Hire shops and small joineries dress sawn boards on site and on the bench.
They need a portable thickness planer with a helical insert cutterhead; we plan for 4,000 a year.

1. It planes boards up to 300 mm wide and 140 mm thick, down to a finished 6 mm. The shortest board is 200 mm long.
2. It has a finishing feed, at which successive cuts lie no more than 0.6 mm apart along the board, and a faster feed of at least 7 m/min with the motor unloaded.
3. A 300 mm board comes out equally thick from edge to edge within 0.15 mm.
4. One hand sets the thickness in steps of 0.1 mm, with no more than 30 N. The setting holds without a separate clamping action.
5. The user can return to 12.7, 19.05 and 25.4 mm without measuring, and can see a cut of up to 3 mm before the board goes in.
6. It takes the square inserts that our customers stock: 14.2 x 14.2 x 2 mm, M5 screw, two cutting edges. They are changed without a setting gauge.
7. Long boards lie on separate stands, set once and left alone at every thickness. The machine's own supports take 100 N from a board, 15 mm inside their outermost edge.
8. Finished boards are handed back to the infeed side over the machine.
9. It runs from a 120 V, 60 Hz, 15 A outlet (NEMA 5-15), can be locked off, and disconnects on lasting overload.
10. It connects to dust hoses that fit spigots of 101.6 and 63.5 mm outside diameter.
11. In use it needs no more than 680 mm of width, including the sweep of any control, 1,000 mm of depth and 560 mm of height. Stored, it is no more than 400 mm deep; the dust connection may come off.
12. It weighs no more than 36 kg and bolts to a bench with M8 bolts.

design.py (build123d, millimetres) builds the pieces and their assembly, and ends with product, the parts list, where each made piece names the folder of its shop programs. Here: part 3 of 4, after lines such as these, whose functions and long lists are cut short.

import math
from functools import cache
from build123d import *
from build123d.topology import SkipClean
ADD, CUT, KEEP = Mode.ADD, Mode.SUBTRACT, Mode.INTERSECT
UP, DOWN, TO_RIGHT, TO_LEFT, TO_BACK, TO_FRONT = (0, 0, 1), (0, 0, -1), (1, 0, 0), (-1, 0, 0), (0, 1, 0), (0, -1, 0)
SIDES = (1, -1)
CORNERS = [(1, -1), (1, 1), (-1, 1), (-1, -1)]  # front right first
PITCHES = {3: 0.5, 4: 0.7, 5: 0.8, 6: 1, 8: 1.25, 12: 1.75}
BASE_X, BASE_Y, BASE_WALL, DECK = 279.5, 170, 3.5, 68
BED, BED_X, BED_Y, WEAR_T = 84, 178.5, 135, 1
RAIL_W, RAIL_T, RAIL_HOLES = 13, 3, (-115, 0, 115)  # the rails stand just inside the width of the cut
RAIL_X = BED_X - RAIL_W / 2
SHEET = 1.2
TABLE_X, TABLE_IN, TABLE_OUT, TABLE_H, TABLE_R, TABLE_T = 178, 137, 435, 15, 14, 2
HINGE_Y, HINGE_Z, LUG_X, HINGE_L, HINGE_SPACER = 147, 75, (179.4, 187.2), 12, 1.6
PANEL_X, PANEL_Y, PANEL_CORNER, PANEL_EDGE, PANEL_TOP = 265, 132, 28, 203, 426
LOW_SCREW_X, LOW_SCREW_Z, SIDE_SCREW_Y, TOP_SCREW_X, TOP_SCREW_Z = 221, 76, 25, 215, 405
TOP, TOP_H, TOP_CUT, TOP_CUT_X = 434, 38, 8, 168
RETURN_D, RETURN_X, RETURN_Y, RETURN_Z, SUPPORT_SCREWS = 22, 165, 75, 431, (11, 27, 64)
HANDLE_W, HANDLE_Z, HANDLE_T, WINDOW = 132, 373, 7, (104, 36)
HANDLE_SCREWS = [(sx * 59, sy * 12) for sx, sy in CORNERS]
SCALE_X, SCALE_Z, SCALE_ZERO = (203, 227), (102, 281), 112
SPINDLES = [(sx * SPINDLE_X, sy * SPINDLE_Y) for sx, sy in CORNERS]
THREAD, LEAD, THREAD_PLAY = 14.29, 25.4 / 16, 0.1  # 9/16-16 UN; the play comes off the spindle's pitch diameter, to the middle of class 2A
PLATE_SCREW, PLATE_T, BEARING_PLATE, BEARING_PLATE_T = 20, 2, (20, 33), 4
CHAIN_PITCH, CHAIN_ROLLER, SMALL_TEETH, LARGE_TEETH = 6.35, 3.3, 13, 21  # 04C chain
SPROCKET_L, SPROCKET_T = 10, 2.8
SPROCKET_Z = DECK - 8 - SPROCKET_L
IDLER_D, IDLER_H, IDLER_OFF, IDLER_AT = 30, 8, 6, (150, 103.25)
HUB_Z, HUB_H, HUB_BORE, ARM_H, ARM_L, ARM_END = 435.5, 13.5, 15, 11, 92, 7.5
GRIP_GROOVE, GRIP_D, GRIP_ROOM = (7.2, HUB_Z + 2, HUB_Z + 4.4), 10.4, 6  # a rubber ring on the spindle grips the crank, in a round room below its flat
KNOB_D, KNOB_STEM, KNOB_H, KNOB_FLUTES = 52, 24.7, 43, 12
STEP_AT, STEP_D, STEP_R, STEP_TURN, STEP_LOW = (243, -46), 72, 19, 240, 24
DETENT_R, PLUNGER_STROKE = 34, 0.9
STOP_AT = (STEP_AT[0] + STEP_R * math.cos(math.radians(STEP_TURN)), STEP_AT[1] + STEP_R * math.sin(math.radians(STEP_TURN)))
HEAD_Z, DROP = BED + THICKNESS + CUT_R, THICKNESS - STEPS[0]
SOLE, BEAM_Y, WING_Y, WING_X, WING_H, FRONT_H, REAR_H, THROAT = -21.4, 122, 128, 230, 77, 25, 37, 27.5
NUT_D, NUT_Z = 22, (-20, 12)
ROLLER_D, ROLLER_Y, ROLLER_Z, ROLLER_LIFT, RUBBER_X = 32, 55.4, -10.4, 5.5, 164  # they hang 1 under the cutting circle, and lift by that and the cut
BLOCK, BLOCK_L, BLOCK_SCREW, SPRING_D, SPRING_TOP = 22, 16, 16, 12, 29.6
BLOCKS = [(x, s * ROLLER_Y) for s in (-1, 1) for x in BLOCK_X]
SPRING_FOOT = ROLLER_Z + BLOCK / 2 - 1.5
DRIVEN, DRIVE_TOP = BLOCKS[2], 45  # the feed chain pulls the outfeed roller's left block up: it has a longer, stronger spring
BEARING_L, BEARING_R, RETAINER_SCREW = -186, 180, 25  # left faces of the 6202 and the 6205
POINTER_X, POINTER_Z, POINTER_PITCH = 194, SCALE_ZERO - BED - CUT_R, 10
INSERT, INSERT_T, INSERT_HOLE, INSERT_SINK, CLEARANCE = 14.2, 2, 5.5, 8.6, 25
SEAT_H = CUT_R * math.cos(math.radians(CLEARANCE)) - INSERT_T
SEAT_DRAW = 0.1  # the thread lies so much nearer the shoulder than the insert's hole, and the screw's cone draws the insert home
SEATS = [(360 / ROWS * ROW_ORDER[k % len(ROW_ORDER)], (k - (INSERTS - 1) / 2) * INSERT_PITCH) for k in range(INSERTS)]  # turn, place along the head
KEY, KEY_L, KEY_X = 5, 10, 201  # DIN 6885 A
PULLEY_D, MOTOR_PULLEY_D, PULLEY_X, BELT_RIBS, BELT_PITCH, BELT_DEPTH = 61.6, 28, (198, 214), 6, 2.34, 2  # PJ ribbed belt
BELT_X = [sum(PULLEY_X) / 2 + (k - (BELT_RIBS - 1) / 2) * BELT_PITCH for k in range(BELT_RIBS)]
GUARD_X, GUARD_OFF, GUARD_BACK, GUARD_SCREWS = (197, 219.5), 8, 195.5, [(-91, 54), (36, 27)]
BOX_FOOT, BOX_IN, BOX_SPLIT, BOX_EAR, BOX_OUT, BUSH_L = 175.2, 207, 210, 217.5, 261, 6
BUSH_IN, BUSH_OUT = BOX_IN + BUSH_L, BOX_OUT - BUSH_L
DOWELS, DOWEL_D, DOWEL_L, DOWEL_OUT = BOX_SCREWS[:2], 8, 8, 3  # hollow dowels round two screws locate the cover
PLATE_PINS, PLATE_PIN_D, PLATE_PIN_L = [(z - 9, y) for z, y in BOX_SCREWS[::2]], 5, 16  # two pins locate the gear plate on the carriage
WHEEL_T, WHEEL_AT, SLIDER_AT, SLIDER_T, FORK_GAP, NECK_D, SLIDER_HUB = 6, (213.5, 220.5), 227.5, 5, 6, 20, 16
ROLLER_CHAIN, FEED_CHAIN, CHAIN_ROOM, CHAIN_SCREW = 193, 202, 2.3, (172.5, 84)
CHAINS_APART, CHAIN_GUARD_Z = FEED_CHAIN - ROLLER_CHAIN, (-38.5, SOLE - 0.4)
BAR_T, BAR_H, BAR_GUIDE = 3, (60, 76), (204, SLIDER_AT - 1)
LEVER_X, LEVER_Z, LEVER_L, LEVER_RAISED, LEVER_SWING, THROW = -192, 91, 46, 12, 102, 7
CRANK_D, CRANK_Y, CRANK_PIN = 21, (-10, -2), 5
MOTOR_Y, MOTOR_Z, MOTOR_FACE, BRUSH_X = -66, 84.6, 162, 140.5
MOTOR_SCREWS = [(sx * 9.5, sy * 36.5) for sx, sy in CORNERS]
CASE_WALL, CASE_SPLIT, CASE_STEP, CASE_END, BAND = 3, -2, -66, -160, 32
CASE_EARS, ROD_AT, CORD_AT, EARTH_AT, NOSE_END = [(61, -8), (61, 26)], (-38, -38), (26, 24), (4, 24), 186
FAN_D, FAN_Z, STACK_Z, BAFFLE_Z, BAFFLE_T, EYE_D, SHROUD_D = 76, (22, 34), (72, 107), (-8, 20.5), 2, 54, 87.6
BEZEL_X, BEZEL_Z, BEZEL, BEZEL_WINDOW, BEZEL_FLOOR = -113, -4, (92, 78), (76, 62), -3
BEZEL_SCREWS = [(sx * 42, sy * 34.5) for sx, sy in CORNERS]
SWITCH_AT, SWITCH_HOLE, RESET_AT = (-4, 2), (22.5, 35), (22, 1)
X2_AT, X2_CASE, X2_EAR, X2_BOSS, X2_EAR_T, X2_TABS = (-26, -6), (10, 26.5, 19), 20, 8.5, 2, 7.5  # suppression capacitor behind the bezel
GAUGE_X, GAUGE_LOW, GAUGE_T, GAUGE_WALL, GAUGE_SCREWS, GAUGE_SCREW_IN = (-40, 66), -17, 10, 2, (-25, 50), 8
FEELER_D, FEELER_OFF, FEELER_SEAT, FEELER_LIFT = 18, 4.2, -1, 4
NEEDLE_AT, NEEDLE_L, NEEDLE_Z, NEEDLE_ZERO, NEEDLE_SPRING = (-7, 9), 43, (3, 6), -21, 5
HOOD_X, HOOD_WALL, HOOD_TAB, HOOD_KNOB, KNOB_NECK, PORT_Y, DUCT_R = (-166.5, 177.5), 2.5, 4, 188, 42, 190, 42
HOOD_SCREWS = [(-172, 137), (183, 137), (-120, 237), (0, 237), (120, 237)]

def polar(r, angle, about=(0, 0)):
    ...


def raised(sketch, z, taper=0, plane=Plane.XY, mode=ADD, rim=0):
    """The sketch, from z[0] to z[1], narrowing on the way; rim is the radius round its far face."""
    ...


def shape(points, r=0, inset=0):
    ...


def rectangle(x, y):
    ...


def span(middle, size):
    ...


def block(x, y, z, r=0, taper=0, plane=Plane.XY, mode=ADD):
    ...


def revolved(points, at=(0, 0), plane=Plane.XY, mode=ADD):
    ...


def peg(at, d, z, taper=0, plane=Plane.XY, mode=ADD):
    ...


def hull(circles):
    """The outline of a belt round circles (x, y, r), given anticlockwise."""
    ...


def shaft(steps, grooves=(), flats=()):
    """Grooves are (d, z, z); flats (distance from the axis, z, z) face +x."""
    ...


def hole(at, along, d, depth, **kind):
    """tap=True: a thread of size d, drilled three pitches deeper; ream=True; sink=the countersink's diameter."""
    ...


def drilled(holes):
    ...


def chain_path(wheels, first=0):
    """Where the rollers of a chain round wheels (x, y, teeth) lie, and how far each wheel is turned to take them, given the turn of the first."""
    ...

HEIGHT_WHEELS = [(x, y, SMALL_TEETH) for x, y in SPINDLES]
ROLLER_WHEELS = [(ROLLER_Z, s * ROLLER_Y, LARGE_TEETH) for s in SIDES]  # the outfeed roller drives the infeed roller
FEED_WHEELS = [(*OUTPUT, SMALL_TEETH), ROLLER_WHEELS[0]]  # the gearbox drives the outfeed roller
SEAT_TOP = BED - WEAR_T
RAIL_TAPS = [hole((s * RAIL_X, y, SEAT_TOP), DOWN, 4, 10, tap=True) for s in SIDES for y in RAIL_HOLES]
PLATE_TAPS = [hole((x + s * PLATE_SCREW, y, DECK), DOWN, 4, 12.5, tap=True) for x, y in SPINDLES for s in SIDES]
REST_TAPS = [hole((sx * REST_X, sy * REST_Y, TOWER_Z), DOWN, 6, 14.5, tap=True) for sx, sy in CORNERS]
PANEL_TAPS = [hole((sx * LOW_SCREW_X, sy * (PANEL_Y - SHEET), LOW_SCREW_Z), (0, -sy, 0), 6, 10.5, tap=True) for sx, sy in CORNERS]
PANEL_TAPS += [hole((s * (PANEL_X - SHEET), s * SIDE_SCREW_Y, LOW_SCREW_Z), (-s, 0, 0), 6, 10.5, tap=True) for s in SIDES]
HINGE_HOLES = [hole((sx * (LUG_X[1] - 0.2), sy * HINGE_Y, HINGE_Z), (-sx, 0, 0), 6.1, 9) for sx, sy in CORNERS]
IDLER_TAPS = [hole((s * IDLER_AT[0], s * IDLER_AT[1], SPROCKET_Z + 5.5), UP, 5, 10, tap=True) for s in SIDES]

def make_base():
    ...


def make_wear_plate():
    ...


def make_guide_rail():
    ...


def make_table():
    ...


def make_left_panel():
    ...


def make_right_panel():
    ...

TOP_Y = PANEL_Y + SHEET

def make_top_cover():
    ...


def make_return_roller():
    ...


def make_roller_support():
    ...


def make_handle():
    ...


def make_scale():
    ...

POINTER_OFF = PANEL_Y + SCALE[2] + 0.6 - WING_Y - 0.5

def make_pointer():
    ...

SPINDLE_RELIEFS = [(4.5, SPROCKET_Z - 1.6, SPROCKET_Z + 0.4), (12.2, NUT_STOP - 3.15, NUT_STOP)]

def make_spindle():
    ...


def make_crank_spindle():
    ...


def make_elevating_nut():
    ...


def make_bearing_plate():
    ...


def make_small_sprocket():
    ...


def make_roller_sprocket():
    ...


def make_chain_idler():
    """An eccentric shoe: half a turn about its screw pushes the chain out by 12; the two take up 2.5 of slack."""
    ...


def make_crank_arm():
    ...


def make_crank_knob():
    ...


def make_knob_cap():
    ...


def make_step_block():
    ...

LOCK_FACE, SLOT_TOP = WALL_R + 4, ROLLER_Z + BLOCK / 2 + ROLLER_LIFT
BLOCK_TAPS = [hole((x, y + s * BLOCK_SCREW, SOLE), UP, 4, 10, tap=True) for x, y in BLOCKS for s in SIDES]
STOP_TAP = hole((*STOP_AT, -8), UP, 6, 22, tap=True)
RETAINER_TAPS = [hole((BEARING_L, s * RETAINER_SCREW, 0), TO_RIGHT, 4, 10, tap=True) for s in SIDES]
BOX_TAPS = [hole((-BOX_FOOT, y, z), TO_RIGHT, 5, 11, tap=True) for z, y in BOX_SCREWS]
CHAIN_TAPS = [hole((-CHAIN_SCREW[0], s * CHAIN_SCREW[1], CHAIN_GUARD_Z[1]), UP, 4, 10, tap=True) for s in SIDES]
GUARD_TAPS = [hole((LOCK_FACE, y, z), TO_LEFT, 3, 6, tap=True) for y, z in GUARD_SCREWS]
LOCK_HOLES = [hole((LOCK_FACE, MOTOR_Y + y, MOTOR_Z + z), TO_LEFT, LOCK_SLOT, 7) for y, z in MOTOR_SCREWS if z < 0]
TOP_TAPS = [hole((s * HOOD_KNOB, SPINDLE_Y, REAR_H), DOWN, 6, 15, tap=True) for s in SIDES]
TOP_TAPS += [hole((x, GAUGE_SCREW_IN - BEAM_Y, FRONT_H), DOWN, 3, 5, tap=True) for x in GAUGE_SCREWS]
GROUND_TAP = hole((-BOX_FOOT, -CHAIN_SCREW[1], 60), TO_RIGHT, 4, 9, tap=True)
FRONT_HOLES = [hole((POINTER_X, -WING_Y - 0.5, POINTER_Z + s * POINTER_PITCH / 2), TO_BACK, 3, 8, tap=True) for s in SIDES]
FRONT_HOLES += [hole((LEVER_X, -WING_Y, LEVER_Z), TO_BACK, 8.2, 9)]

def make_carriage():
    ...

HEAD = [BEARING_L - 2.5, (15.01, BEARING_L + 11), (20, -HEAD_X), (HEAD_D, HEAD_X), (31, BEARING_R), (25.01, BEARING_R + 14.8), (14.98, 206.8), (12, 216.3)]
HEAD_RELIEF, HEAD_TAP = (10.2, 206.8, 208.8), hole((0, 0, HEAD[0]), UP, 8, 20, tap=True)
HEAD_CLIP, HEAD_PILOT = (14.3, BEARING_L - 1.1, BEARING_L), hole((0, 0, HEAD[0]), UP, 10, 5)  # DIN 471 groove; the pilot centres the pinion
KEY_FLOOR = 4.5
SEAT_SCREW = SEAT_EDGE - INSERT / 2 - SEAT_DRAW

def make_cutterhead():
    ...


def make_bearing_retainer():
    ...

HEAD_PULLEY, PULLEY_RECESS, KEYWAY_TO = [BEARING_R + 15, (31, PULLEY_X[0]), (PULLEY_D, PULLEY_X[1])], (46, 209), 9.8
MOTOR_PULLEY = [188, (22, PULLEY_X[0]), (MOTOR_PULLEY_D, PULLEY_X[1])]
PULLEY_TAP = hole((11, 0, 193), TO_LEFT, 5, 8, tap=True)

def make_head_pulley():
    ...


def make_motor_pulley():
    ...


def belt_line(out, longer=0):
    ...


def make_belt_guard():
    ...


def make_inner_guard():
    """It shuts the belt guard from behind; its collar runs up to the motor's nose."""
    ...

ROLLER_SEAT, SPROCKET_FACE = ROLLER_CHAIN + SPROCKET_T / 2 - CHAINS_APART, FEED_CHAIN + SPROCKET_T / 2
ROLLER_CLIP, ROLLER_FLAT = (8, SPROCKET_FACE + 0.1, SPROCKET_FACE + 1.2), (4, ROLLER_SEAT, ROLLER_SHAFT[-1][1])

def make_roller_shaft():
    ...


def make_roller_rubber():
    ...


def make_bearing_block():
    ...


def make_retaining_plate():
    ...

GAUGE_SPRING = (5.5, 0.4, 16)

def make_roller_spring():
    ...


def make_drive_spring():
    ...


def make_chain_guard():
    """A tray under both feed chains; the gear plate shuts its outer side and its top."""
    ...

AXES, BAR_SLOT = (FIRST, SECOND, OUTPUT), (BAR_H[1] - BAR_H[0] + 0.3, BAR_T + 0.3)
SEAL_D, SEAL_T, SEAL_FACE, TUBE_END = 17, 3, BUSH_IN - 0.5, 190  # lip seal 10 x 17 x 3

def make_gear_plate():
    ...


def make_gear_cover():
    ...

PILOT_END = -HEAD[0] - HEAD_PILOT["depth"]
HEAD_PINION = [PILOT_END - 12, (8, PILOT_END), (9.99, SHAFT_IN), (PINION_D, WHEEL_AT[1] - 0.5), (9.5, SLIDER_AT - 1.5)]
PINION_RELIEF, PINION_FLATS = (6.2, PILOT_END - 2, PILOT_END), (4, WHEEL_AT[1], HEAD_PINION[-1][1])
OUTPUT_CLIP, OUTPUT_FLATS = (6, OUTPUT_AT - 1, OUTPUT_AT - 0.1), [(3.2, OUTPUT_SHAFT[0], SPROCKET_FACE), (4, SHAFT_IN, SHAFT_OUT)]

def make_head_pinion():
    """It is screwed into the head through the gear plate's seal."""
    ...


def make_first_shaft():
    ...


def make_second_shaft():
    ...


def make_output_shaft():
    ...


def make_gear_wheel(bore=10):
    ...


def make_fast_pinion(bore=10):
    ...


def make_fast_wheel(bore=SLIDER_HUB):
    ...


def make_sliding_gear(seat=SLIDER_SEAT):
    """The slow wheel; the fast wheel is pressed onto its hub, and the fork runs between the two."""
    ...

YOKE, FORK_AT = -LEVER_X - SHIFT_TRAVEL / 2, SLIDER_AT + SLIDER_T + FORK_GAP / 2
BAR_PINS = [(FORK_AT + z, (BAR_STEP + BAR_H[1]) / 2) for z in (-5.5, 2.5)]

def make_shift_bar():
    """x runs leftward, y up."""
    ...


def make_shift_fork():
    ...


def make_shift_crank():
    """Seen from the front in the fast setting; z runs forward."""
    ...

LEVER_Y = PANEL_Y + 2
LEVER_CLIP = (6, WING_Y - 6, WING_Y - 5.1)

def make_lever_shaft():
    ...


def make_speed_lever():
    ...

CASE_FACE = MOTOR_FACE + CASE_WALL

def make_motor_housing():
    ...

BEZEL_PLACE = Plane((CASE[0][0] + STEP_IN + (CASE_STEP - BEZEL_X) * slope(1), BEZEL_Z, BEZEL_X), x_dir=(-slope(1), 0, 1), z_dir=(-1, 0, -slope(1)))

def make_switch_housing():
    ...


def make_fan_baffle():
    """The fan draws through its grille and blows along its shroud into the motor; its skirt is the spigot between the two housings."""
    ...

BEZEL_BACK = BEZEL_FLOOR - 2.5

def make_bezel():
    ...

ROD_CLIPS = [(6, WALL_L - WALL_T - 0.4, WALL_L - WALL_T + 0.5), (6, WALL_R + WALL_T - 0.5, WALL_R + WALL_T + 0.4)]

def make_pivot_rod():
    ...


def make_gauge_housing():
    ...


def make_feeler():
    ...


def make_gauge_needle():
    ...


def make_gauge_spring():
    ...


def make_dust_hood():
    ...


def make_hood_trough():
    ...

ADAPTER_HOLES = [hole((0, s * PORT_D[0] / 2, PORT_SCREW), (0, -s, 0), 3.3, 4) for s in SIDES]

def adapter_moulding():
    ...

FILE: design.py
def make_hose_adapter():
    with BuildPart() as adapter:
        add(adapter_moulding())
        drilled(ADAPTER_HOLES)
    return adapter.part


# ---- Bought parts

HEADS = {"ISO4762": {4: (7, 4), 5: (8.5, 5)}, "ISO7380": {4: (7.6, 2.2), 5: (9.5, 2.75), 6: (10.5, 3.3)}, "ISO7045": {3: (5.6, 2.4), 4: (8, 3.1)}, "TAPPING": {2.9: (5.5, 2.4)}}
FLATS = {5: 8, 6: 10, 12: 18}


def hexagon(flats, z, mode=ADD):
    raised(shape([polar(flats / math.sqrt(3), 60 * k) for k in range(6)]), z, mode=mode)


@cache
def screw(standard, d, length):
    with BuildPart() as part:
        peg((0, 0), d, (-length, 0))
        if standard == "ISO4017":
            hexagon(FLATS[d], (0, 4))
        elif standard == "ISO4026":
            hexagon(d / 2, (-2.3, 0), CUT)
        elif standard in ("ISO10642", "insert"):
            head = 2.24 * d if standard == "ISO10642" else INSERT_SINK
            revolved([(0, 0), (head / 2, 0), (0, -head / 2)])
            hexagon(0.65 * d, (-1.7, 0), CUT)
        else:
            head, high = HEADS[standard][d]
            rim, crown = {"ISO4762": (0.9, 0.45), "ISO7380": (0.3, 0.27)}.get(standard, (0.5, 0.33))
            revolved([(0, 0), (head / 2, 0), (head / 2, rim * high), (crown * head, high), (0, high)])
            hexagon(0.6 * d, (0.4 * high, high), CUT)
    return part.part


@cache
def shoulder_screw(d, length, thread, tail):
    with BuildPart() as part:
        shaft([-tail, (thread, 0), (d, length), (d * 13 // 8 + (d == 6), length + d / 2 + 1.5)])
        hexagon(d / 2, (length + 2, length + 6), CUT)
    return part.part


@cache
def nut(d, high):
    with BuildPart() as part:
        hexagon(FLATS[d], (0, high))
        peg((0, 0), d, (0, high), mode=CUT)
    return part.part


@cache
def lock_nut(d, high, collar):
    with BuildPart() as part:
        add(nut(d, high))
        add(ring(d, (0.93 * FLATS[d], high, high + collar)))
    return part.part


@cache
def ring(bore, *steps):
    """Washers, bushes, inserts and bearing rings: steps of (d, z, z) round a bore."""
    with BuildPart() as part:
        for d, *z in steps:
            revolved(rectangle((bore / 2, d / 2), z))
    return part.part


def bearing_rings(bore, outside, width):
    middle = bore + 0.32 * (outside - bore)
    return ring(bore, (middle, 0, width)), ring(middle + 0.6, (outside, 0, width))


@cache
def e_clip(groove, thick):
    with BuildPart() as clip:
        add(ring(groove, (math.ceil(2 * groove), 0, thick)))
        block((0, 2 * groove), span(0, 0.85 * groove), (0, thick), mode=CUT)
    return clip.part


def chain(wheels, first=0):
    circles, rollers, _ = chain_path(wheels, first)
    with BuildPart() as links:
        for s in SIDES:
            raised(hull([(x, y, r + 3) for x, y, r in circles]), (s * 1.55, s * 3.95))
            raised(hull([(x, y, r - 3) for x, y, r in circles]), (s * 1.55, s * 3.95), mode=CUT)
        with Locations(rollers):
            Cylinder(CHAIN_ROLLER / 2, 3.1)
    return links.part


def make_belt():
    with BuildPart() as belt:
        wide = span(sum(PULLEY_X) / 2, BELT_RIBS * BELT_PITCH)
        raised(belt_line(2), wide)
        raised(belt_line(0), wide, mode=CUT)
        for x in BELT_X:
            raised(belt_line(0.5), span(x, 0.8))
            raised(belt_line(-1.5), span(x, 0.8), mode=CUT)
    return belt.part


def make_insert():
    a = INSERT / 2
    with BuildPart() as insert:
        block((-a, a), (-a, a), (0, INSERT_T))
        for turn in (0, 90):  # two neighbouring edges are bevelled 45 degrees
            with Locations(Rot(0, 0, turn)):
                raised(shape([(a - INSERT_T, 0), (a, 0), (a, INSERT_T)]), (-a, a), plane=Plane.XZ, mode=CUT)
        drilled([hole((0, 0, INSERT_T), DOWN, INSERT_HOLE, INSERT_T + 2, sink=INSERT_SINK)])
    return insert.part


def make_circlip():
    groove = HEAD_CLIP[0]
    with BuildPart() as clip:
        peg((0, 0.4), groove + 3.5, (0, 1))
        block((-5, 5), (-10.2, -5), (0, 1), 1.5)  # lugs
        peg((0, 0), groove, (0, 1), mode=CUT)
        block(span(0, 3.3), (-groove, 0), (0, 1), mode=CUT)
        for s in SIDES:
            peg((s * 3.3, -8.4), 1.7, (0, 1), mode=CUT)
    return clip.part


def make_key():
    with BuildPart() as key:
        block(span(0, KEY), span(0, KEY_L), (0, KEY), KEY / 2 - 0.01)
    return key.part


def make_plate_pin():
    with BuildPart() as pin:
        shaft([0, (PLATE_PIN_D + 0.01, PLATE_PIN_L)])  # m6
    return pin.part


def make_top_bush():
    with BuildPart() as bush:
        revolved([(5, -6), (5.8, -6), (6.4, -SHEET - 0.2), (5.95, -SHEET - 0.2), (5.95, 0), (9, 0), (9, 1), (5, 1)])
    return bush.part


def make_plunger_body():
    with BuildPart() as body:
        shaft([-12, (5, 0)])
        peg((0, 0), 3.1, (-8, 0), mode=CUT)
        block((-3, 3), (-0.4, 0.4), (-12, -11), mode=CUT)
    return body.part


def make_plunger_ball():
    with BuildPart() as ball:
        with Locations((0, 0, PLUNGER_STROKE - 1.5)):
            Sphere(1.5)
    return ball.part


def make_star_knob():
    with BuildPart() as knob:
        with BuildSketch(Plane.XY.offset(KNOB_NECK)) as star:
            Circle(12.5)
            with PolarLocations(14, 7):
                Circle(3.7, mode=CUT)
            fillet(star.vertices(), 1.4)
        extrude(amount=11)
        peg((0, 0), 12, (0, KNOB_NECK))
        peg((0, 0), 6, (-16, 0))
    return knob.part


def make_motor_stator():
    """Series motor with the commutator at its drive end."""
    f = MOTOR_FACE
    with BuildPart() as stator:
        peg((0, 0), 95, STACK_Z)
        block((-50, 50), (-41, 41), (0, f), mode=KEEP)
        peg((0, 0), 78, (f - 108, f - 37))  # field coils
        peg((0, 0), 52, (0, f), mode=CUT)
        block((-20, 20), (-32, 32), (0, f), mode=CUT)  # air passes between the poles
        for z in ((f - 5, f), (f - 121, f - 115)):  # bearing bridges
            block((-14, 14), (-41, 41), z)
        for s in SIDES:
            block((-14, 14), (s * 32, s * 41), (f - 121, f))
            peg((0, BRUSH_X), 19, (s * 17, s * 47), plane=Plane.YZ)  # brush holders
            block((s * 18, s * 30), (-7, 7), (BRUSH_X, f - 37 - 1))
            peg((0, BRUSH_X), 14, (s * 38, s * 47), plane=Plane.YZ, mode=CUT)
        peg((0, 0), 28, (f - 5, f + 10))
        peg((0, 0), 10.1, (0, f + 10), mode=CUT)
        for at in MOTOR_SCREWS:
            peg(at, 5, (f - 12, f), mode=CUT)
    return stator.part


def make_motor_rotor():
    f = MOTOR_FACE
    with BuildPart() as rotor:
        shaft([FAN_Z[0], (10, f - 103), (44, STACK_Z[0]), (51, STACK_Z[1]), (44, f - 42), (10, f - 30), (32, f - 13), (10, PULLEY_X[1])], flats=[(4, MOTOR_PULLEY[0], PULLEY_X[1])])
        peg((0, 0), FAN_D, (FAN_Z[1] - 1.5, FAN_Z[1]))
        with PolarLocations(22, 9):
            block((-16, 16), (-0.75, 0.75), (FAN_Z[0], FAN_Z[1] - 1))  # fan
    return rotor.part


def make_brush_cap():
    with BuildPart() as cap:
        shaft([-8, (14, 0), (22, 6)])
        block((-7, 7), (-1, 1), (4, 6), mode=CUT)
    return cap.part


def make_switch_body():
    w, h = SWITCH_HOLE[0] - 0.2, SWITCH_HOLE[1] - 0.2
    with BuildPart() as body:
        block(span(0, w), span(0, h), (-26, 0))
        block(span(0, w + 5), span(0, h + 5), (0, 2), 2)
        for s in SIDES:
            raised(shape([(s * w / 2, -2.6), (s * (w / 2 + 0.7), -2.6), (s * w / 2, -9)]), (-5, 5), plane=Plane.XZ)  # snap ears
            block((s * 8.2, s * 11), (-2, 12), (2, 11))
        peg((5, 7), 3, (-11, 11), plane=Plane.YZ)
        with Locations([(sx * 6, sy * 10) for sx, sy in CORNERS]):
            block((-3, 3), (-0.4, 0.4), (-35, -26))  # tabs
    return body.part


def make_switch_paddle():
    with BuildPart() as paddle:
        raised(shape([(-9, 2), (9, 2), (17, -12), (17, -32), (8, -42), (-8, -42), (-17, -32), (-17, -12)], 5), (11.5, 16))
        raised(shape([(-15, -18), (15, -18), (15, -31), (7, -40), (-7, -40), (-15, -31)], 4), (16, 19), 25)
        block((-8, 8), (-4, 9), (3.5, 13), 1)
        block((-7, 7), (2, 15), (12, 16), 2)  # lock-off key
        peg((5, 7), 3.1, (-9, 9), plane=Plane.YZ, mode=CUT)
    return paddle.part


def make_overload():
    with BuildPart() as breaker:
        block((-7.5, 7.5), (-15, 15), (-34, -2.5), 2)
        shaft([-3, (11, 7), (7, 12)])
        with Locations((0, -9), (0, 9)):
            block((-3, 3), (-0.4, 0.4), (-43, -34))
    return breaker.part


def make_capacitor():
    w, length, h = X2_CASE
    ear = (-X2_BOSS, -X2_BOSS - X2_EAR_T)
    with BuildPart() as capacitor:
        block(span(0, w), span(0, length), (-0.3, -h), 1)  # it seats on its ear alone
        block(span(0, 8), (0, X2_EAR + 4), ear, 3)
        peg((0, X2_EAR), 3.2, ear, mode=CUT)
        with Locations([(0, s * X2_TABS) for s in SIDES]):
            block((-1.4, 1.4), (-0.4, 0.4), (-h, -h - 7))  # tabs
    return capacitor.part


def make_strain_relief():
    with BuildPart() as bush:
        revolved([(4.6, -12), (7, -12), (8.45, -3.3), (7.85, -3.3), (7.85, 0), (4.6, 0)])
        block((-10, 10), (-7.05, 7.05), (-12, 0), mode=KEEP)
        add(ring(9.2, (18.9, 0, 8)))
    return bush.part

def make_plug():
    with BuildPart() as plug:
        block((-13, 13), (-13.5, 13.5), (0, 26), 6)
        peg((0, 0), 16, (26, 46), 6)
        for s in SIDES:  # NEMA 5-15P
            block(span(s * 6.35, 1.5), span(5.2, 6.35), (-17.5, 0))
        peg((0, -6.7), 4.75, (-20.6, 0))
    return plug.part


def seat(at, way, turn=0):
    """A place whose z axis points that way."""
    return Plane(at, z_dir=way).location * Rot(0, 0, turn)


def over(h, height=0):
    """Where the head of the screw for a hole bears, so far above its mouth."""
    return seat(Vector(h["at"]) - Vector(h["along"]) * height, -Vector(h["along"]))


def spot(place, *point):
    return [round(v, 3) for v in (place * Pos(*point)).position]


def copies(name, which):
    return [f"{name}-{k}" for k in (range(1, which + 1) if isinstance(which, int) else which)]


def put(what, way=None, travel=60, **more):
    return {"put": [what] if isinstance(what, str) else what, **({"from": list(way), "travel": travel} if way else {}), **more}


def group(name, *steps):
    return {"group": name, "steps": list(steps)}


def joint(name, kind, on, at, axis, reach=None, **more):
    return {"name": name, "type": kind, "on": on, "moves": name, "at": at, "axis": list(axis), **({"range": reach} if reach else {}), **more}


def thread(male, d, z, pitch=None, at=(0, 0)):
    return {"male": male, "d": d, "pitch": pitch or PITCHES[d], "from": [*at, z[0]], "to": [*at, z[1]]}


def unit(name, material, finish, grams, *threads):
    return {"bought": name, "material": material, "finish": finish, "grams": grams, **({"threads": list(threads)} if threads else {})}


if __name__ == "__main__":
    CAR, FLIP, HALF_TURN = Pos(0, 0, HEAD_Z), Rot(180, 0, 0), Rot(0, 0, 180)
    LEFT, RIGHT, FRONT = CAR * Rot(0, -90, 0), CAR * Plane.YZ.location, CAR * Plane.XZ.location
    MOTOR, HOOD, GAUGE, LEVER = RIGHT * Pos(MOTOR_Y, MOTOR_Z), CAR * Pos(0, 0, REAR_H), FRONT * Pos(0, 0, BEAM_Y), FRONT * Pos(LEVER_X, LEVER_Z)
    FACE, CRANK, STEP = MOTOR * BEZEL_PLACE.location, Pos(*SPINDLES[0], HUB_Z + HUB_H), Pos(*STEP_AT, DECK)
    SWITCH, RESET, CORD = FACE * Pos(*SWITCH_AT, BEZEL_FLOOR), FACE * Pos(*RESET_AT, BEZEL_FLOOR), MOTOR * Pos(*CORD_AT, CASE_END) * FLIP
    GROUND, PLUG, X2 = CAR * over(GROUND_TAP), Pos(-300, 420, 13.5) * Rot(90, 0, 0), FACE * Pos(*X2_AT, BEZEL_BACK)
    both = (Location(), HALF_TURN)  # right, then left
    posts = [Pos(*at) * Rot(0, 0, turn) for at, turn in zip(SPINDLES, chain_path(HEIGHT_WHEELS)[2])]
    driven = chain_path(FEED_WHEELS)[2][1]
    rollers = [LEFT * Pos(x, y) * Rot(0, 0, turn) for (x, y, _), turn in zip(ROLLER_WHEELS, chain_path(ROLLER_WHEELS, driven)[2])][::-1]  # infeed, outfeed
    seats = [RIGHT * Pos(0, 0, z) * Rot(0, 0, turn) * Pos(SEAT_SCREW, SEAT_H) * Rot(-90, 0, 0) for turn, z in SEATS]
    blocks = [CAR * Plane((x - math.copysign(BLOCK_L / 2, x), y, ROLLER_Z), x_dir=(0, x, 0), z_dir=(x, 0, 0)).location for x, y in BLOCKS]
    supports = [Pos(sx * RETURN_X, sy * RETURN_Y, RETURN_Z) * Rot(0, 0, 90 - 90 * sx) for sx, sy in CORNERS]
    handles = [side * Pos(PANEL_X, 0, HANDLE_Z) * Plane.YZ.location for side in both]
    plungers = [Pos(*polar(DETENT_R, 90, STEP_AT), DECK - 0.15), LEFT * Pos(LEVER_Z, sum(CRANK_Y) / 2, CRANK_D / 2 + 0.1 - LEVER_X) * FLIP]
    gears = [LEFT * Pos(*at) for at in AXES]
    flanges = [seat((sx * TABLE_X, sy * HINGE_Y, HINGE_Z), (sx, 0, 0)) for sx, sy in CORNERS]
    table, rail, spindle, small, large, plate, insert = make_table(), make_guide_rail(), make_spindle(), make_small_sprocket(), make_roller_sprocket(), make_bearing_plate(), make_insert()
    support, tube, handle, idler, lift_nut, wheel = make_roller_support(), make_return_roller(), make_handle(), make_chain_idler(), make_elevating_nut(), make_gear_wheel()
    core, rubber, shoe, spring, keeper = make_roller_shaft(), make_roller_rubber(), make_bearing_block(), make_roller_spring(), make_retaining_plate()
    b6000, b6202, b6205 = bearing_rings(10, 26, 8), bearing_rings(15, 35, 11), bearing_rings(25, 52, 15)
    tapping, long_tapping, button = screw("TAPPING", 2.9, 6.5), screw("TAPPING", 2.9, 9.5), screw("ISO7380", 4, 10)

    assembly = Compound(children=[
        Location() * make_base(),  # Base-1
        Pos(0, 0, SEAT_TOP) * make_wear_plate(),  # Wear plate-1
        *[Pos(s * RAIL_X, 0, BED) * rail for s in SIDES],  # Guide rail
        *[over(h, WEAR_T + RAIL_T) * screw("ISO10642", 4, 12) for h in RAIL_TAPS],  # Rail screw
        *[side * Pos(0, 0, BED) * table for side in both[::-1]],  # Table
        *[over(h, -HINGE_L) * shoulder_screw(6, HINGE_L, 5, 9.5) for h in HINGE_HOLES],  # Hinge screw
        *[place * ring(6.4, (12, 0, 1.6)) for place in flanges],  # Hinge washer
        *[place * FLIP * Pos(0, 0, TABLE_T) * ring(6.4, (11, 0, HINGE_SPACER)) for place in flanges],  # Hinge spacer
        *[place * FLIP * Pos(0, 0, TABLE_T + HINGE_SPACER) * ring(5.2, (10, 0, 0.55)) for place in flanges],  # Hinge spring
        *[place * FLIP * Pos(0, 0, TABLE_T + HINGE_SPACER + 0.55) * lock_nut(5, 4.7, 1.5) for place in flanges],  # Hinge nut
        *[Pos(*h["at"][:2], BED - TABLE_H - 4.1) * screw("ISO4017", 6, 20) for h in REST_TAPS],  # Table stop screw
        *[Pos(h["at"]) * nut(6, 5.2) for h in REST_TAPS],  # Table stop nut
        Location() * make_right_panel(),  # Right panel-1
        HALF_TURN * make_left_panel(),  # Left panel-1
        *[over(h, SHEET) * screw("ISO7380", 6, 10) for h in PANEL_TAPS],  # Panel screw
        *[seat((sx * TOP_SCREW_X, sy * (PANEL_Y - SHEET), TOP_SCREW_Z), (0, -sy, 0)) * ring(6, (8.7, -0.9, 0), (11, 0, 4)) for sx, sy in CORNERS],  # Clinch nut
        *[place * handle for place in handles],  # Handle
        *[place * Pos(*at, -SHEET) * FLIP * tapping for place in handles for at in HANDLE_SCREWS],  # Handle screw
        Pos(SCALE_X[0], -PANEL_Y, SCALE_Z[0]) * Plane.XZ.location * make_scale(),  # Scale-1
        Location() * make_top_cover(),  # Top cover-1
        *[seat((sx * TOP_SCREW_X, sy * TOP_Y, TOP_SCREW_Z), (0, sy, 0)) * screw("ISO7380", 6, 10) for sx, sy in CORNERS],  # Top screw
        *[Pos(*at, TOP) * make_top_bush() for at in SPINDLES],  # Top bush
        *[Pos(0, s * RETURN_Y, RETURN_Z) * Rot(0, 90, 0) * tube for s in (-1, 1)],  # Return roller
        *[place * support for place in supports],  # Roller support
        *[place * Pos(x, 0, TOP - RETURN_Z) * long_tapping for place in supports for x in SUPPORT_SCREWS],  # Support screw
        posts[0] * make_crank_spindle(),  # Crank spindle-1
        *[place * spindle for place in posts[1:]],  # Spindle
        *[Pos(*at, DECK - 8) * b6000[0] for at in SPINDLES],  # Spindle bearing inner
        *[Pos(*at, DECK - 8) * b6000[1] for at in SPINDLES],  # Spindle bearing outer
        *[Pos(*at, DECK) * plate for at in SPINDLES],  # Bearing plate
        *[over(h, BEARING_PLATE_T) * screw("ISO7380", 4, 12) for h in PLATE_TAPS],  # Plate screw
        *[place * Pos(0, 0, SPROCKET_Z) * small for place in posts],  # Small sprocket
        gears[2] * Pos(0, 0, SPROCKET_FACE) * FLIP * small,  # Small sprocket-5
        *[Pos(*at, SPROCKET_Z - 1.6) * ring(6.4, (12, 0, 1.6)) for at in SPINDLES],  # Spindle washer
        *[Pos(*at, SPROCKET_Z - 1.6) * FLIP * lock_nut(6, 5.2, 1.8) for at in SPINDLES],  # Spindle nut
        Pos(0, 0, SPROCKET_Z + SPROCKET_T / 2) * chain(HEIGHT_WHEELS),  # Height chain-1
        *[side * Pos(IDLER_TAPS[0]["at"]) * Rot(0, 0, 90) * Pos(-IDLER_OFF, 0, -IDLER_H) * idler for side in both],  # Chain idler
        *[over(h, IDLER_H) * screw("ISO4762", 5, 16) for h in IDLER_TAPS],  # Idler screw
        Pos(*SPINDLES[0], GRIP_GROOVE[1] + 0.1) * ring(GRIP_GROOVE[0], (GRIP_D, 0, 2.2)),  # Crank ring-1
        CRANK * make_crank_arm(),  # Crank arm-1
        CRANK * Pos(0, ARM_L, ARM_H) * shoulder_screw(8, 25, 6, 11),  # Knob screw-1
        CRANK * Pos(0, ARM_L, ARM_H) * make_crank_knob(),  # Crank knob-1
        CRANK * Pos(0, ARM_L, ARM_H + KNOB_H) * make_knob_cap(),  # Knob cap-1
        STEP * make_step_block(),  # Step block-1
        STEP * shoulder_screw(8, 20, 6, 11),  # Step screw-1
        *[place * make_plunger_body() for place in plungers],  # Plunger
        *[place * make_plunger_ball() for place in plungers],  # Plunger ball
        CAR * make_carriage(),  # Carriage-1
        *[CAR * Pos(*at) * lift_nut for at in SPINDLES],  # Elevating nut
        Pos(*STOP_AT, DECK + STEP_LOW + DROP + 4) * FLIP * screw("ISO4017", 6, 25),  # Stop screw-1
        CAR * over(STOP_TAP) * nut(6, 5.2),  # Stop nut-1
        FRONT * Pos(POINTER_X, POINTER_Z, WING_Y + 0.5) * make_pointer(),  # Pointer-1
        *[CAR * over(h, POINTER_OFF + 2) * screw("ISO7045", 3, 12) for h in FRONT_HOLES[:2]],  # Pointer screw
        RIGHT * make_cutterhead(),  # Cutterhead-1
        *[place * Pos(SEAT_DRAW, 0) * insert for place in seats],  # Insert
        *[place * Pos(0, 0, INSERT_T + SEAT_DRAW / 2) * screw("insert", 5, 15.6) for place in seats],  # Insert screw
        RIGHT * Pos(0, 0, BEARING_L) * b6202[0],  # Left bearing inner-1
        RIGHT * Pos(0, 0, BEARING_L) * b6202[1],  # Left bearing outer-1
        RIGHT * Pos(0, 0, BEARING_R) * b6205[0],  # Right bearing inner-1
        RIGHT * Pos(0, 0, BEARING_R) * b6205[1],  # Right bearing outer-1
        RIGHT * Pos(0, 0, BEARING_L - 1) * make_circlip(),  # Head circlip-1
        RIGHT * Pos(0, 0, BEARING_L - PLATE_T) * make_bearing_retainer(),  # Bearing retainer-1
        *[CAR * over(h, PLATE_T) * button for h in RETAINER_TAPS],  # Retainer screw
        LEFT * make_head_pinion(),  # Head pinion-1
        RIGHT * Pos(0, KEY_FLOOR, KEY_X) * Rot(-90, 0, 0) * make_key(),  # Pulley key-1
        RIGHT * Rot(0, 0, 90) * make_head_pulley(),  # Head pulley-1
        RIGHT * Pos(0, 0, PULLEY_RECESS[1]) * nut(12, 6),  # Pulley nut-1
        MOTOR * make_motor_pulley(),  # Motor pulley-1
        MOTOR * over(PULLEY_TAP, -1) * screw("ISO4026", 5, 6),  # Pulley set screw-1
        RIGHT * make_belt(),  # Belt-1
        RIGHT * make_inner_guard(),  # Inner guard-1
        RIGHT * make_belt_guard(),  # Belt guard-1
        *[CAR * over(h, GUARD_X[0] + 2.5 - LOCK_FACE) * screw("ISO7045", 3, 20) for h in GUARD_TAPS],  # Guard screw
        *[place * core for place in rollers],  # Roller shaft
        *[place * rubber for place in rollers],  # Roller rubber
        *[place * Pos(0, 0, ROLLER_SEAT) * large for place in rollers],  # Roller sprocket
        rollers[1] * Pos(0, 0, ROLLER_SEAT + CHAINS_APART) * large,  # Roller sprocket-3
        rollers[0] * Pos(0, 0, ROLLER_SEAT + CHAINS_APART) * ring(10.2, (16, 0, CHAINS_APART)),  # Roller spacer-1
        *[place * Pos(0, 0, ROLLER_CLIP[1]) * e_clip(8, 1) for place in rollers],  # Roller clip
        *[place * shoe for place in blocks],  # Bearing block
        *[CAR * Pos(*at, SPRING_FOOT) * spring for at in BLOCKS if at != DRIVEN],  # Roller spring
        CAR * Pos(*DRIVEN, SPRING_FOOT) * make_drive_spring(),  # Drive spring-1
        *[CAR * Pos(*at, SOLE - PLATE_T) * Rot(0, 0, 90) * keeper for at in BLOCKS],  # Retaining plate
        *[CAR * over(h, PLATE_T) * button for h in BLOCK_TAPS],  # Block screw
        LEFT * Pos(0, 0, FEED_CHAIN) * chain(FEED_WHEELS),  # Feed chain-1
        LEFT * Pos(0, 0, ROLLER_CHAIN) * chain(ROLLER_WHEELS, driven),  # Roller chain-1
        CAR * make_chain_guard(),  # Chain guard-1
        *[CAR * over(h, PLATE_T) * button for h in CHAIN_TAPS],  # Chain guard screw
        LEFT * make_gear_plate(),  # Gear plate-1
        LEFT * make_gear_cover(),  # Gear cover-1
        *[place * Pos(0, 0, z) * ring(8, (12, 0, BUSH_L)) for z in (BOX_IN, BUSH_OUT) for place in gears],  # Gear bush
        *[LEFT * Pos(*at, BOX_SPLIT + DOWEL_OUT - DOWEL_L) * ring(6, (DOWEL_D, 0, DOWEL_L)) for at in DOWELS],  # Dowel
        *[LEFT * Pos(*at, BOX_FOOT - 6) * make_plate_pin() for at in PLATE_PINS],  # Plate pin
        LEFT * Pos(0, 0, SEAL_FACE - SEAL_T) * ring(HEAD_PINION[2][0], (SEAL_D, 0, SEAL_T)),  # Pinion seal-1
        *[CAR * over(h, BOX_EAR - BOX_FOOT) * screw("ISO4762", 5, 50) for h in BOX_TAPS],  # Gearbox screw
        gears[0] * make_first_shaft(),  # First shaft-1

        gears[1] * make_second_shaft(),  # Second shaft-1
        gears[2] * make_output_shaft(),  # Output shaft-1

        *[place * Pos(0, 0, z) * wheel for place, z in zip(gears, WHEEL_AT)],  # Gear wheel
        gears[1] * Pos(0, 0, WHEEL_AT[1] + WHEEL_T) * make_fast_pinion(),  # Fast pinion-1
        gears[2] * Pos(0, 0, SLIDER_AT) * make_sliding_gear(),  # Sliding gear-1
        gears[2] * Pos(0, 0, SLIDER_AT + SLIDER_T) * FLIP * make_fast_wheel(),  # Fast wheel-1
        gears[2] * Pos(0, 0, FORK_AT) * make_shift_fork(),  # Shift fork-1
        gears[2] * Pos(0, 0, OUTPUT_CLIP[1] + 0.1) * e_clip(6, 0.7),  # Clip-1
        CAR * Plane((0, -BAR_T / 2, 0), x_dir=TO_LEFT, z_dir=TO_BACK).location * make_shift_bar(),  # Shift bar-1
        *[CAR * seat((-z, -4, h), TO_BACK) * ring(1.8, (3, 0, 8)) for z, h in BAR_PINS],  # Bar pin
        LEVER * make_shift_crank(),  # Shift crank-1
        LEVER * make_lever_shaft(),  # Lever shaft-1
        LEVER * Pos(0, 0, LEVER_CLIP[1] + 0.1) * e_clip(6, 0.7),  # Clip-2
        LEVER * Rot(0, 0, -LEVER_RAISED) * make_speed_lever(),  # Speed lever-1
        LEVER * Pos(0, 0, LEVER_Y + 7) * button,  # Lever screw-1
        MOTOR * make_motor_housing(),  # Motor housing-1
        MOTOR * make_switch_housing(),  # Switch housing-1
        MOTOR * make_fan_baffle(),  # Fan baffle-1
        MOTOR * Pos(*EARTH_AT, CASE_END) * ring(5, (12, -1.8, 0), (8, 0, CASE_WALL), (12, CASE_WALL, CASE_WALL + 1.8)),  # Grommet-1
        *[MOTOR * Pos(*at, CASE_SPLIT + 8) * ring(4, (5, -8, 0)) for at in CASE_EARS],  # Housing insert
        *[MOTOR * Pos(*at, CASE_SPLIT - 3.5) * FLIP * screw("ISO4762", 4, 10) for at in CASE_EARS],  # Housing screw
        MOTOR * make_motor_stator(),  # Motor stator-1
        MOTOR * make_motor_rotor(),  # Motor rotor-1
        *[MOTOR * seat((s * 47, 0, BRUSH_X), (s, 0, 0)) * make_brush_cap() for s in SIDES],  # Brush cap
        *[MOTOR * Pos(*at, CASE_FACE) * screw("ISO4762", 5, 12) for at in MOTOR_SCREWS if at[1] > 0],  # Motor screw
        *[CAR * over(h) * ring(5.3, (15, 0, 2)) for h in LOCK_HOLES],  # Lock washer
        *[CAR * over(h, 2) * screw("ISO4762", 5, 30) for h in LOCK_HOLES],  # Motor lock screw
        MOTOR * Pos(*ROD_AT) * make_pivot_rod(),  # Pivot rod-1
        *[MOTOR * Pos(*ROD_AT, z + 0.1) * e_clip(6, 0.7) for _, z, _ in ROD_CLIPS],  # Clip
        GROUND * ring(4.3, (8, 0, 0.8)),  # Ground terminal-1
        GROUND * ring(4.3, (8, 0.8, 1.3)),  # Ground washer-1
        GROUND * Pos(0, 0, 1.3) * screw("ISO7045", 4, 8),  # Ground screw-1
        FACE * make_bezel(),  # Bezel-1
        *[FACE * Pos(*at, 2.5) * long_tapping for at in BEZEL_SCREWS],  # Bezel screw
        SWITCH * make_switch_body(),  # Switch body-1
        SWITCH * make_switch_paddle(),  # Switch paddle-1
        RESET * make_overload(),  # Overload switch-1
        RESET * ring(11, (23, 0, 1), (15, 1, 4)),  # Overload nut-1
        X2 * make_capacitor(),  # Suppression capacitor-1
        X2 * Pos(0, X2_EAR, -X2_BOSS - X2_EAR_T) * FLIP * long_tapping,  # Capacitor screw-1
        CORD * make_strain_relief(),  # Strain relief-1
        PLUG * make_plug(),  # Plug-1
        GAUGE * make_gauge_housing(),  # Gauge housing-1
        *[CAR * over(h, GAUGE_WALL) * screw("ISO7045", 3, 6) for h in TOP_TAPS[2:]],  # Gauge screw
        GAUGE * seat((0, 0, FEELER_OFF), TO_BACK) * make_feeler(),  # Feeler-1
        GAUGE * Plane((0, FEELER_SEAT, FEELER_OFF), x_dir=UP, z_dir=TO_BACK).location * e_clip(3.2, 0.6),  # Feeler clip-1
        GAUGE * Pos(*NEEDLE_AT) * make_gauge_needle(),  # Gauge needle-1
        GAUGE * seat((NEEDLE_SPRING, FRONT_H - GAUGE_SPRING[2], 4.5), TO_BACK) * make_gauge_spring(),  # Gauge spring-1
        HOOD * make_dust_hood(),  # Dust hood-1
        HOOD * make_hood_trough(),  # Hood trough-1
        *[HOOD * Pos(*at, -HOOD_WALL) * FLIP * long_tapping for at in HOOD_SCREWS],  # Hood screw
        HOOD * Pos(0, PORT_Y) * Plane.YZ.location * make_hose_adapter(),  # Hose adapter-1
        *[HOOD * Pos(0, PORT_Y) * Plane.YZ.location * over(h, -0.13) * long_tapping for h in ADAPTER_HOLES],  # Adapter screw
        *[CAR * over(h, HOOD_TAB) * make_star_knob() for h in TOP_TAPS[:2]],  # Hood knob
    ])

    A380, DC01, C45, FREE, NYLON, POWDER = "aluminium A380", "steel DC01", "steel C45", "free-cutting steel 11SMnPb30", "PA6-GF30", "sintered steel"
    GREY, BLACK = "#55585c paint", "#2b2c2e plastic"
    made = {
        "Base": (A380, GREY), "Wear plate": ("stainless steel 304", "stainless steel"), "Guide rail": (DC01, "blackened steel"), "Table": (DC01, "chrome"),
        "Right panel": (DC01, GREY), "Left panel": (DC01, GREY), "Handle": ("ABS", "#4a4c50 plastic"), "Scale": ("aluminium 5052-H32", "aluminium"),
        "Top cover": (DC01, "#e6e6e6 paint"), "Return roller": ("mild steel S235", "chrome"), "Roller support": ("acetal (POM)", BLACK),
        "Crank spindle": (C45, "steel"), "Spindle": (C45, "steel"), "Bearing plate": ("mild steel S235", "zinc steel"), "Small sprocket": (POWDER, "grey steel"),
        "Chain idler": ("acetal (POM)", BLACK), "Crank arm": ("zinc", "black paint"), "Crank knob": (NYLON, BLACK), "Knob cap": ("ABS", BLACK),
        "Step block": ("zinc", "#3c3e42 paint"), "Carriage": (A380, "aluminium"), "Elevating nut": ("sintered bronze", "bronze"), "Pointer": ("PC", "clear"),
        "Cutterhead": (C45, "steel"), "Bearing retainer": (DC01, "zinc steel"), "Head pinion": (C45, "steel"),
        "Head pulley": ("aluminium 6061-T6", "aluminium"), "Motor pulley": ("aluminium 6061-T6", "aluminium"), "Belt guard": ("PP", BLACK), "Inner guard": ("PP", BLACK),
        "Drive spring": ("spring steel", "steel"), "Chain guard": ("ABS", BLACK), "Fast wheel": (POWDER, "grey steel"), "Shift fork": ("zinc", "zinc"), "Fan baffle": (NYLON + " V0", BLACK),
        "Roller shaft": (FREE, "steel"), "Roller rubber": ("rubber NBR", "black rubber"), "Roller sprocket": (POWDER, "grey steel"), "Bearing block": ("sintered bronze", "bronze"),
        "Roller spring": ("spring steel", "steel"), "Retaining plate": (DC01, "zinc steel"), "Gear plate": (A380, "aluminium"), "Gear cover": (A380, "aluminium"),
        "First shaft": (C45, "steel"), "Second shaft": (C45, "steel"), "Output shaft": (C45, "steel"), "Gear wheel": (POWDER, "grey steel"), "Fast pinion": (POWDER, "grey steel"),
        "Sliding gear": (POWDER, "grey steel"), "Shift bar": (C45, "blackened steel"), "Shift crank": ("zinc", "zinc"), "Lever shaft": (FREE, "steel"),
        "Speed lever": (NYLON, "#6a6c70 plastic"), "Motor housing": (NYLON + " V0", BLACK), "Switch housing": (NYLON + " V0", BLACK), "Pivot rod": (FREE, "steel"),
        "Bezel": ("ABS V0", BLACK), "Gauge housing": ("ABS", BLACK), "Feeler": (FREE, "blackened steel"), "Gauge needle": ("acetal (POM)", "white plastic"),
        "Gauge spring": ("spring steel", "steel"), "Dust hood": ("ABS", BLACK), "Hood trough": ("ABS", BLACK), "Hose adapter": ("ABS", BLACK),
    }
    standard = {  # machine screws without a lock nut or washer, the plungers and the pulley's nut go in with thread locker, which is not drawn
        "ISO10642 M4x12": ["Rail screw"], "ISO7040 M5": ["Hinge nut"], "NYLON M6": ["Hinge washer"], "ISO4017 M6x20": ["Table stop screw"], "ISO4032 M6": ["Table stop nut", "Stop nut"],
        "ISO7380 M6x10 with thread lock patch": ["Panel screw", "Top screw"], "CLINCH M6": ["Clinch nut"], "TAPPING 2.9x6.5": ["Handle screw"],
        "TAPPING 2.9x9.5": ["Support screw", "Hood screw", "Bezel screw", "Adapter screw", "Capacitor screw"], "ISO7040 M6": ["Spindle nut"], "ISO7089 M6": ["Spindle washer"],
        "ISO7380 M4x12": ["Plate screw"], "ISO7380 M4x10": ["Retainer screw", "Block screw", "Lever screw", "Chain guard screw"], "ISO4762 M5x16": ["Idler screw"], "ISO4762 M5x12": ["Motor screw"],
        "ISO4017 M6x25": ["Stop screw"], "ISO7045 M3x12": ["Pointer screw"], "ISO4035 M12x1.25": ["Pulley nut"],
        "ISO7045 M3x20": ["Guard screw"], "DIN6799 8": ["Roller clip"], "DIN6799 6": ["Clip"], "DIN6799 3.2": ["Feeler clip"], "ISO4762 M5x50": ["Gearbox screw"], "INSERT M4x8": ["Housing insert"],
        "ISO4762 M4x10": ["Housing screw"], "ISO4026 M5x6": ["Pulley set screw"], "ISO4762 M5x30": ["Motor lock screw"], "ISO7045 M4x8": ["Ground screw"], "ISO7045 M3x6": ["Gauge screw"],
    }
    motor, plunger, switch = "universal motor 120 V, 15 A, 1800 W, 22000 rpm, with fan", "ball plunger M5 x 12, slot, steel, 6 to 12 N", "two-pole paddle switch 125 V 20 A with lock-off key"
    pieces = {name: {"folder": name.lower().replace(" ", "_"), "material": material, "finish": finish} for name, (material, finish) in made.items()}
    pieces |= {name: {"bought": size} for size, names in standard.items() for name in names}
    pieces["Support screw"]["finish"] = "blackened steel"
    pieces |= {
        **{f"{name} bearing {part}": unit(f"sealed ball bearing {size}", "bearing steel 100Cr6", "steel", round(share * grams)) for part, share in (("inner", 0.28), ("outer", 0.72))
           for name, size, grams in (("Spindle", "6000-2RS", 19), ("Left", "6202-2RS", 45), ("Right", "6205-2RZ", 128))},
        "Hinge screw": unit("shoulder screw 6 x 12, M5, ISO 7379, 12.9", "alloy steel 12.9", "blackened steel", 6, thread(True, 5, (-2.4, -9.5))),
        "Hinge spring": unit("disc spring DIN 2093 A, 10 x 5.2 x 0.5, 325 N", "spring steel", "blackened steel", 0.2) | {"flexible": True},  # drawn flat, at its pressed height
        "Hinge spacer": unit("small washer ISO 7092 M6, 11 x 1.6", "mild steel", "zinc steel", 0.8),
        "Lock washer": unit("thick washer DIN 7349 M5, 15 x 2", "mild steel", "zinc steel", 2.4),
        "Ground washer": unit("toothed lock washer M4, for earthing", "spring steel", "zinc steel", 0.2),
        "Crank ring": unit("O-ring 7.1 x 1.8", "rubber NBR", "black rubber", 0.1) | {"flexible": True},  # drawn as squeezed in the hub
        "Knob screw": unit("shoulder screw 8 x 25, M6, ISO 7379, 12.9", "alloy steel 12.9", "blackened steel", 17, thread(True, 6, (-2.5, -11))),
        "Step screw": unit("shoulder screw 8 x 20, M6, ISO 7379, 12.9", "alloy steel 12.9", "blackened steel", 15, thread(True, 6, (-2.5, -11))),
        "Top bush": unit("snap-in plain bush, slit, bore 10, flange 18, for a 12 hole in 1.2 sheet", "filled pa6 with solid lubricant", "light grey plastic", 0.6),
        "Gear bush": unit("sintered bronze bush 8 x 12 x 6", "sintered bronze SINT-A50, oil-soaked", "bronze", 2.5),
        "Dowel": unit("hollow dowel 8 x 8, bore 6", "steel", "steel", 1.4),
        "Plate pin": unit("dowel pin ISO 8734 5 m6 x 16", "hardened steel", "steel", 2.4),
        "Pinion seal": unit("rotary shaft seal 10 x 17 x 3, steel-cased, nbr lip", "rubber NBR", "black rubber", 1.2),
        "Head circlip": unit("shaft circlip DIN 471 15 x 1, groove 14.3 x 1.1", "spring steel", "blackened steel", 0.7) | {"flexible": True},
        "Roller spacer": unit("steel spacer sleeve 10.2 x 16 x 9", "mild steel", "zinc steel", 8.4),
        "Grommet": unit("rubber grommet for an 8 mm hole, 8 x 5, 3 mm panel", "rubber EPDM", "black rubber", 0.5),
        "Insert": unit("indexable planer insert 14.2 x 14.2 x 2, two edges, hardened and ground all over", "high speed steel", "steel", 2.2),
        "Height chain": unit("roller chain 04C-1, 214 links, closed by a connecting link", "steel", "grey steel", 190),
        "Feed chain": unit("roller chain 04C-1, 254 mm long, closed by a connecting link", "steel", "grey steel", 35),
        "Roller chain": unit("roller chain 04C-1, 56 links, closed by a connecting link", "steel", "grey steel", 50),
        "Belt": unit("ribbed belt 6 PJ 356", "rubber", "black rubber", 18),
        "Pulley key": unit("parallel key DIN6885 A 5 x 5 x 10", "steel C45", "steel", 1.8),
        "Bar pin": unit("slotted spring pin ISO 8752 3 x 8", "spring steel", "blackened steel", 0.3),
        "Insert screw": unit("countersunk insert screw M5 x 15.6, T25", "alloy steel 12.9", "blackened steel", 2.6, thread(True, 5, (-2, -15.6))),
        "Plunger": unit(plunger, "mild steel", "blackened steel", 1.3, thread(True, 5, (-12, 0))),
        "Plunger ball": unit(plunger, "hardened steel", "steel", 0.1),
        "Motor stator": unit(motor, "silicon steel", "grey steel", 1400, *[thread(False, 5, (MOTOR_FACE, MOTOR_FACE - 12), at=at) for at in MOTOR_SCREWS],
                             *[{"male": False, "d": 14, "pitch": 1, "from": [s * 47, 0, BRUSH_X], "to": [s * 38, 0, BRUSH_X]} for s in SIDES]),
        "Motor rotor": unit(motor, "steel", "steel", 980),
        "Brush cap": unit("brush cap M14 x 1 with sprung carbon brush", "bakelite", "black plastic", 9, thread(True, 14, (0, -8), 1)),
        "Ground terminal": unit("ring terminal M4, bare", "copper", "tin", 0.3),
        "Switch body": unit(switch, "pa6", "black plastic", 30),
        "Switch paddle": unit(switch, "pa6", "#c9c9c9 plastic", 9),
        "Overload switch": unit("thermal overload circuit breaker 125 V 15 A, push to reset", "bakelite", "black plastic", 22, thread(True, 11, (-2.5, 7), 1)),
        "Overload nut": unit("flanged panel nut M11 x 1", "brass", "nickel", 4, thread(False, 11, (0, 4), 1)),
        "Suppression capacitor": unit("interference suppression capacitor X2, 0.22 uF 275 V AC, with discharge resistor, fixing ear and tabs", "pbt V0, filled with film and resin", "grey plastic", 7),
        "Strain relief": unit("snap-in cord strain relief for SJT 14/3", "pa6", "black plastic", 3),
        "Plug": unit("moulded plug NEMA 5-15P, 125 V 15 A, on SJT 14/3 cord", "pvc", "black plastic", 35),
        "Hood knob": unit("star knob 25 with long neck, M6x16 stud", "pa6, glass-filled", "black plastic", 17, thread(True, 6, (0, -16))),
    }
    for name in ("Crank spindle", "Spindle"):
        pieces[name]["threads"] = [thread(True, THREAD, (DECK + 5, SPINDLE_RELIEFS[1][1]), LEAD)]
    pieces["Elevating nut"]["threads"] = [thread(False, THREAD, (NUT_Z[0] - 3, NUT_Z[1]), LEAD)]
    pieces["Crank arm"]["threads"] = [thread(False, 6, (ARM_H, 0), at=(0, ARM_L))]
    pieces["Cutterhead"]["threads"] = [thread(False, 8, (-PILOT_END, HEAD[0] + HEAD_TAP["depth"]))]
    pieces["Carriage"]["threads"] = [thread(False, STOP_TAP["d"], (STOP_TAP["at"][2], NUT_Z[1]), at=STOP_AT)]
    pieces["Head pinion"]["threads"] = [thread(True, 8, (HEAD_PINION[0], PINION_RELIEF[1]))]

    on_spindle = lambda k: [f"{name}-{k}" for name in ("Small sprocket", "Spindle washer", "Spindle nut", "Spindle bearing inner")]
    on_roller = lambda k: [f"{name}-{k}" for name in ("Roller shaft", "Roller rubber", "Roller sprocket", "Roller clip")]
    ones = lambda *names: [f"{name}-1" for name in names]
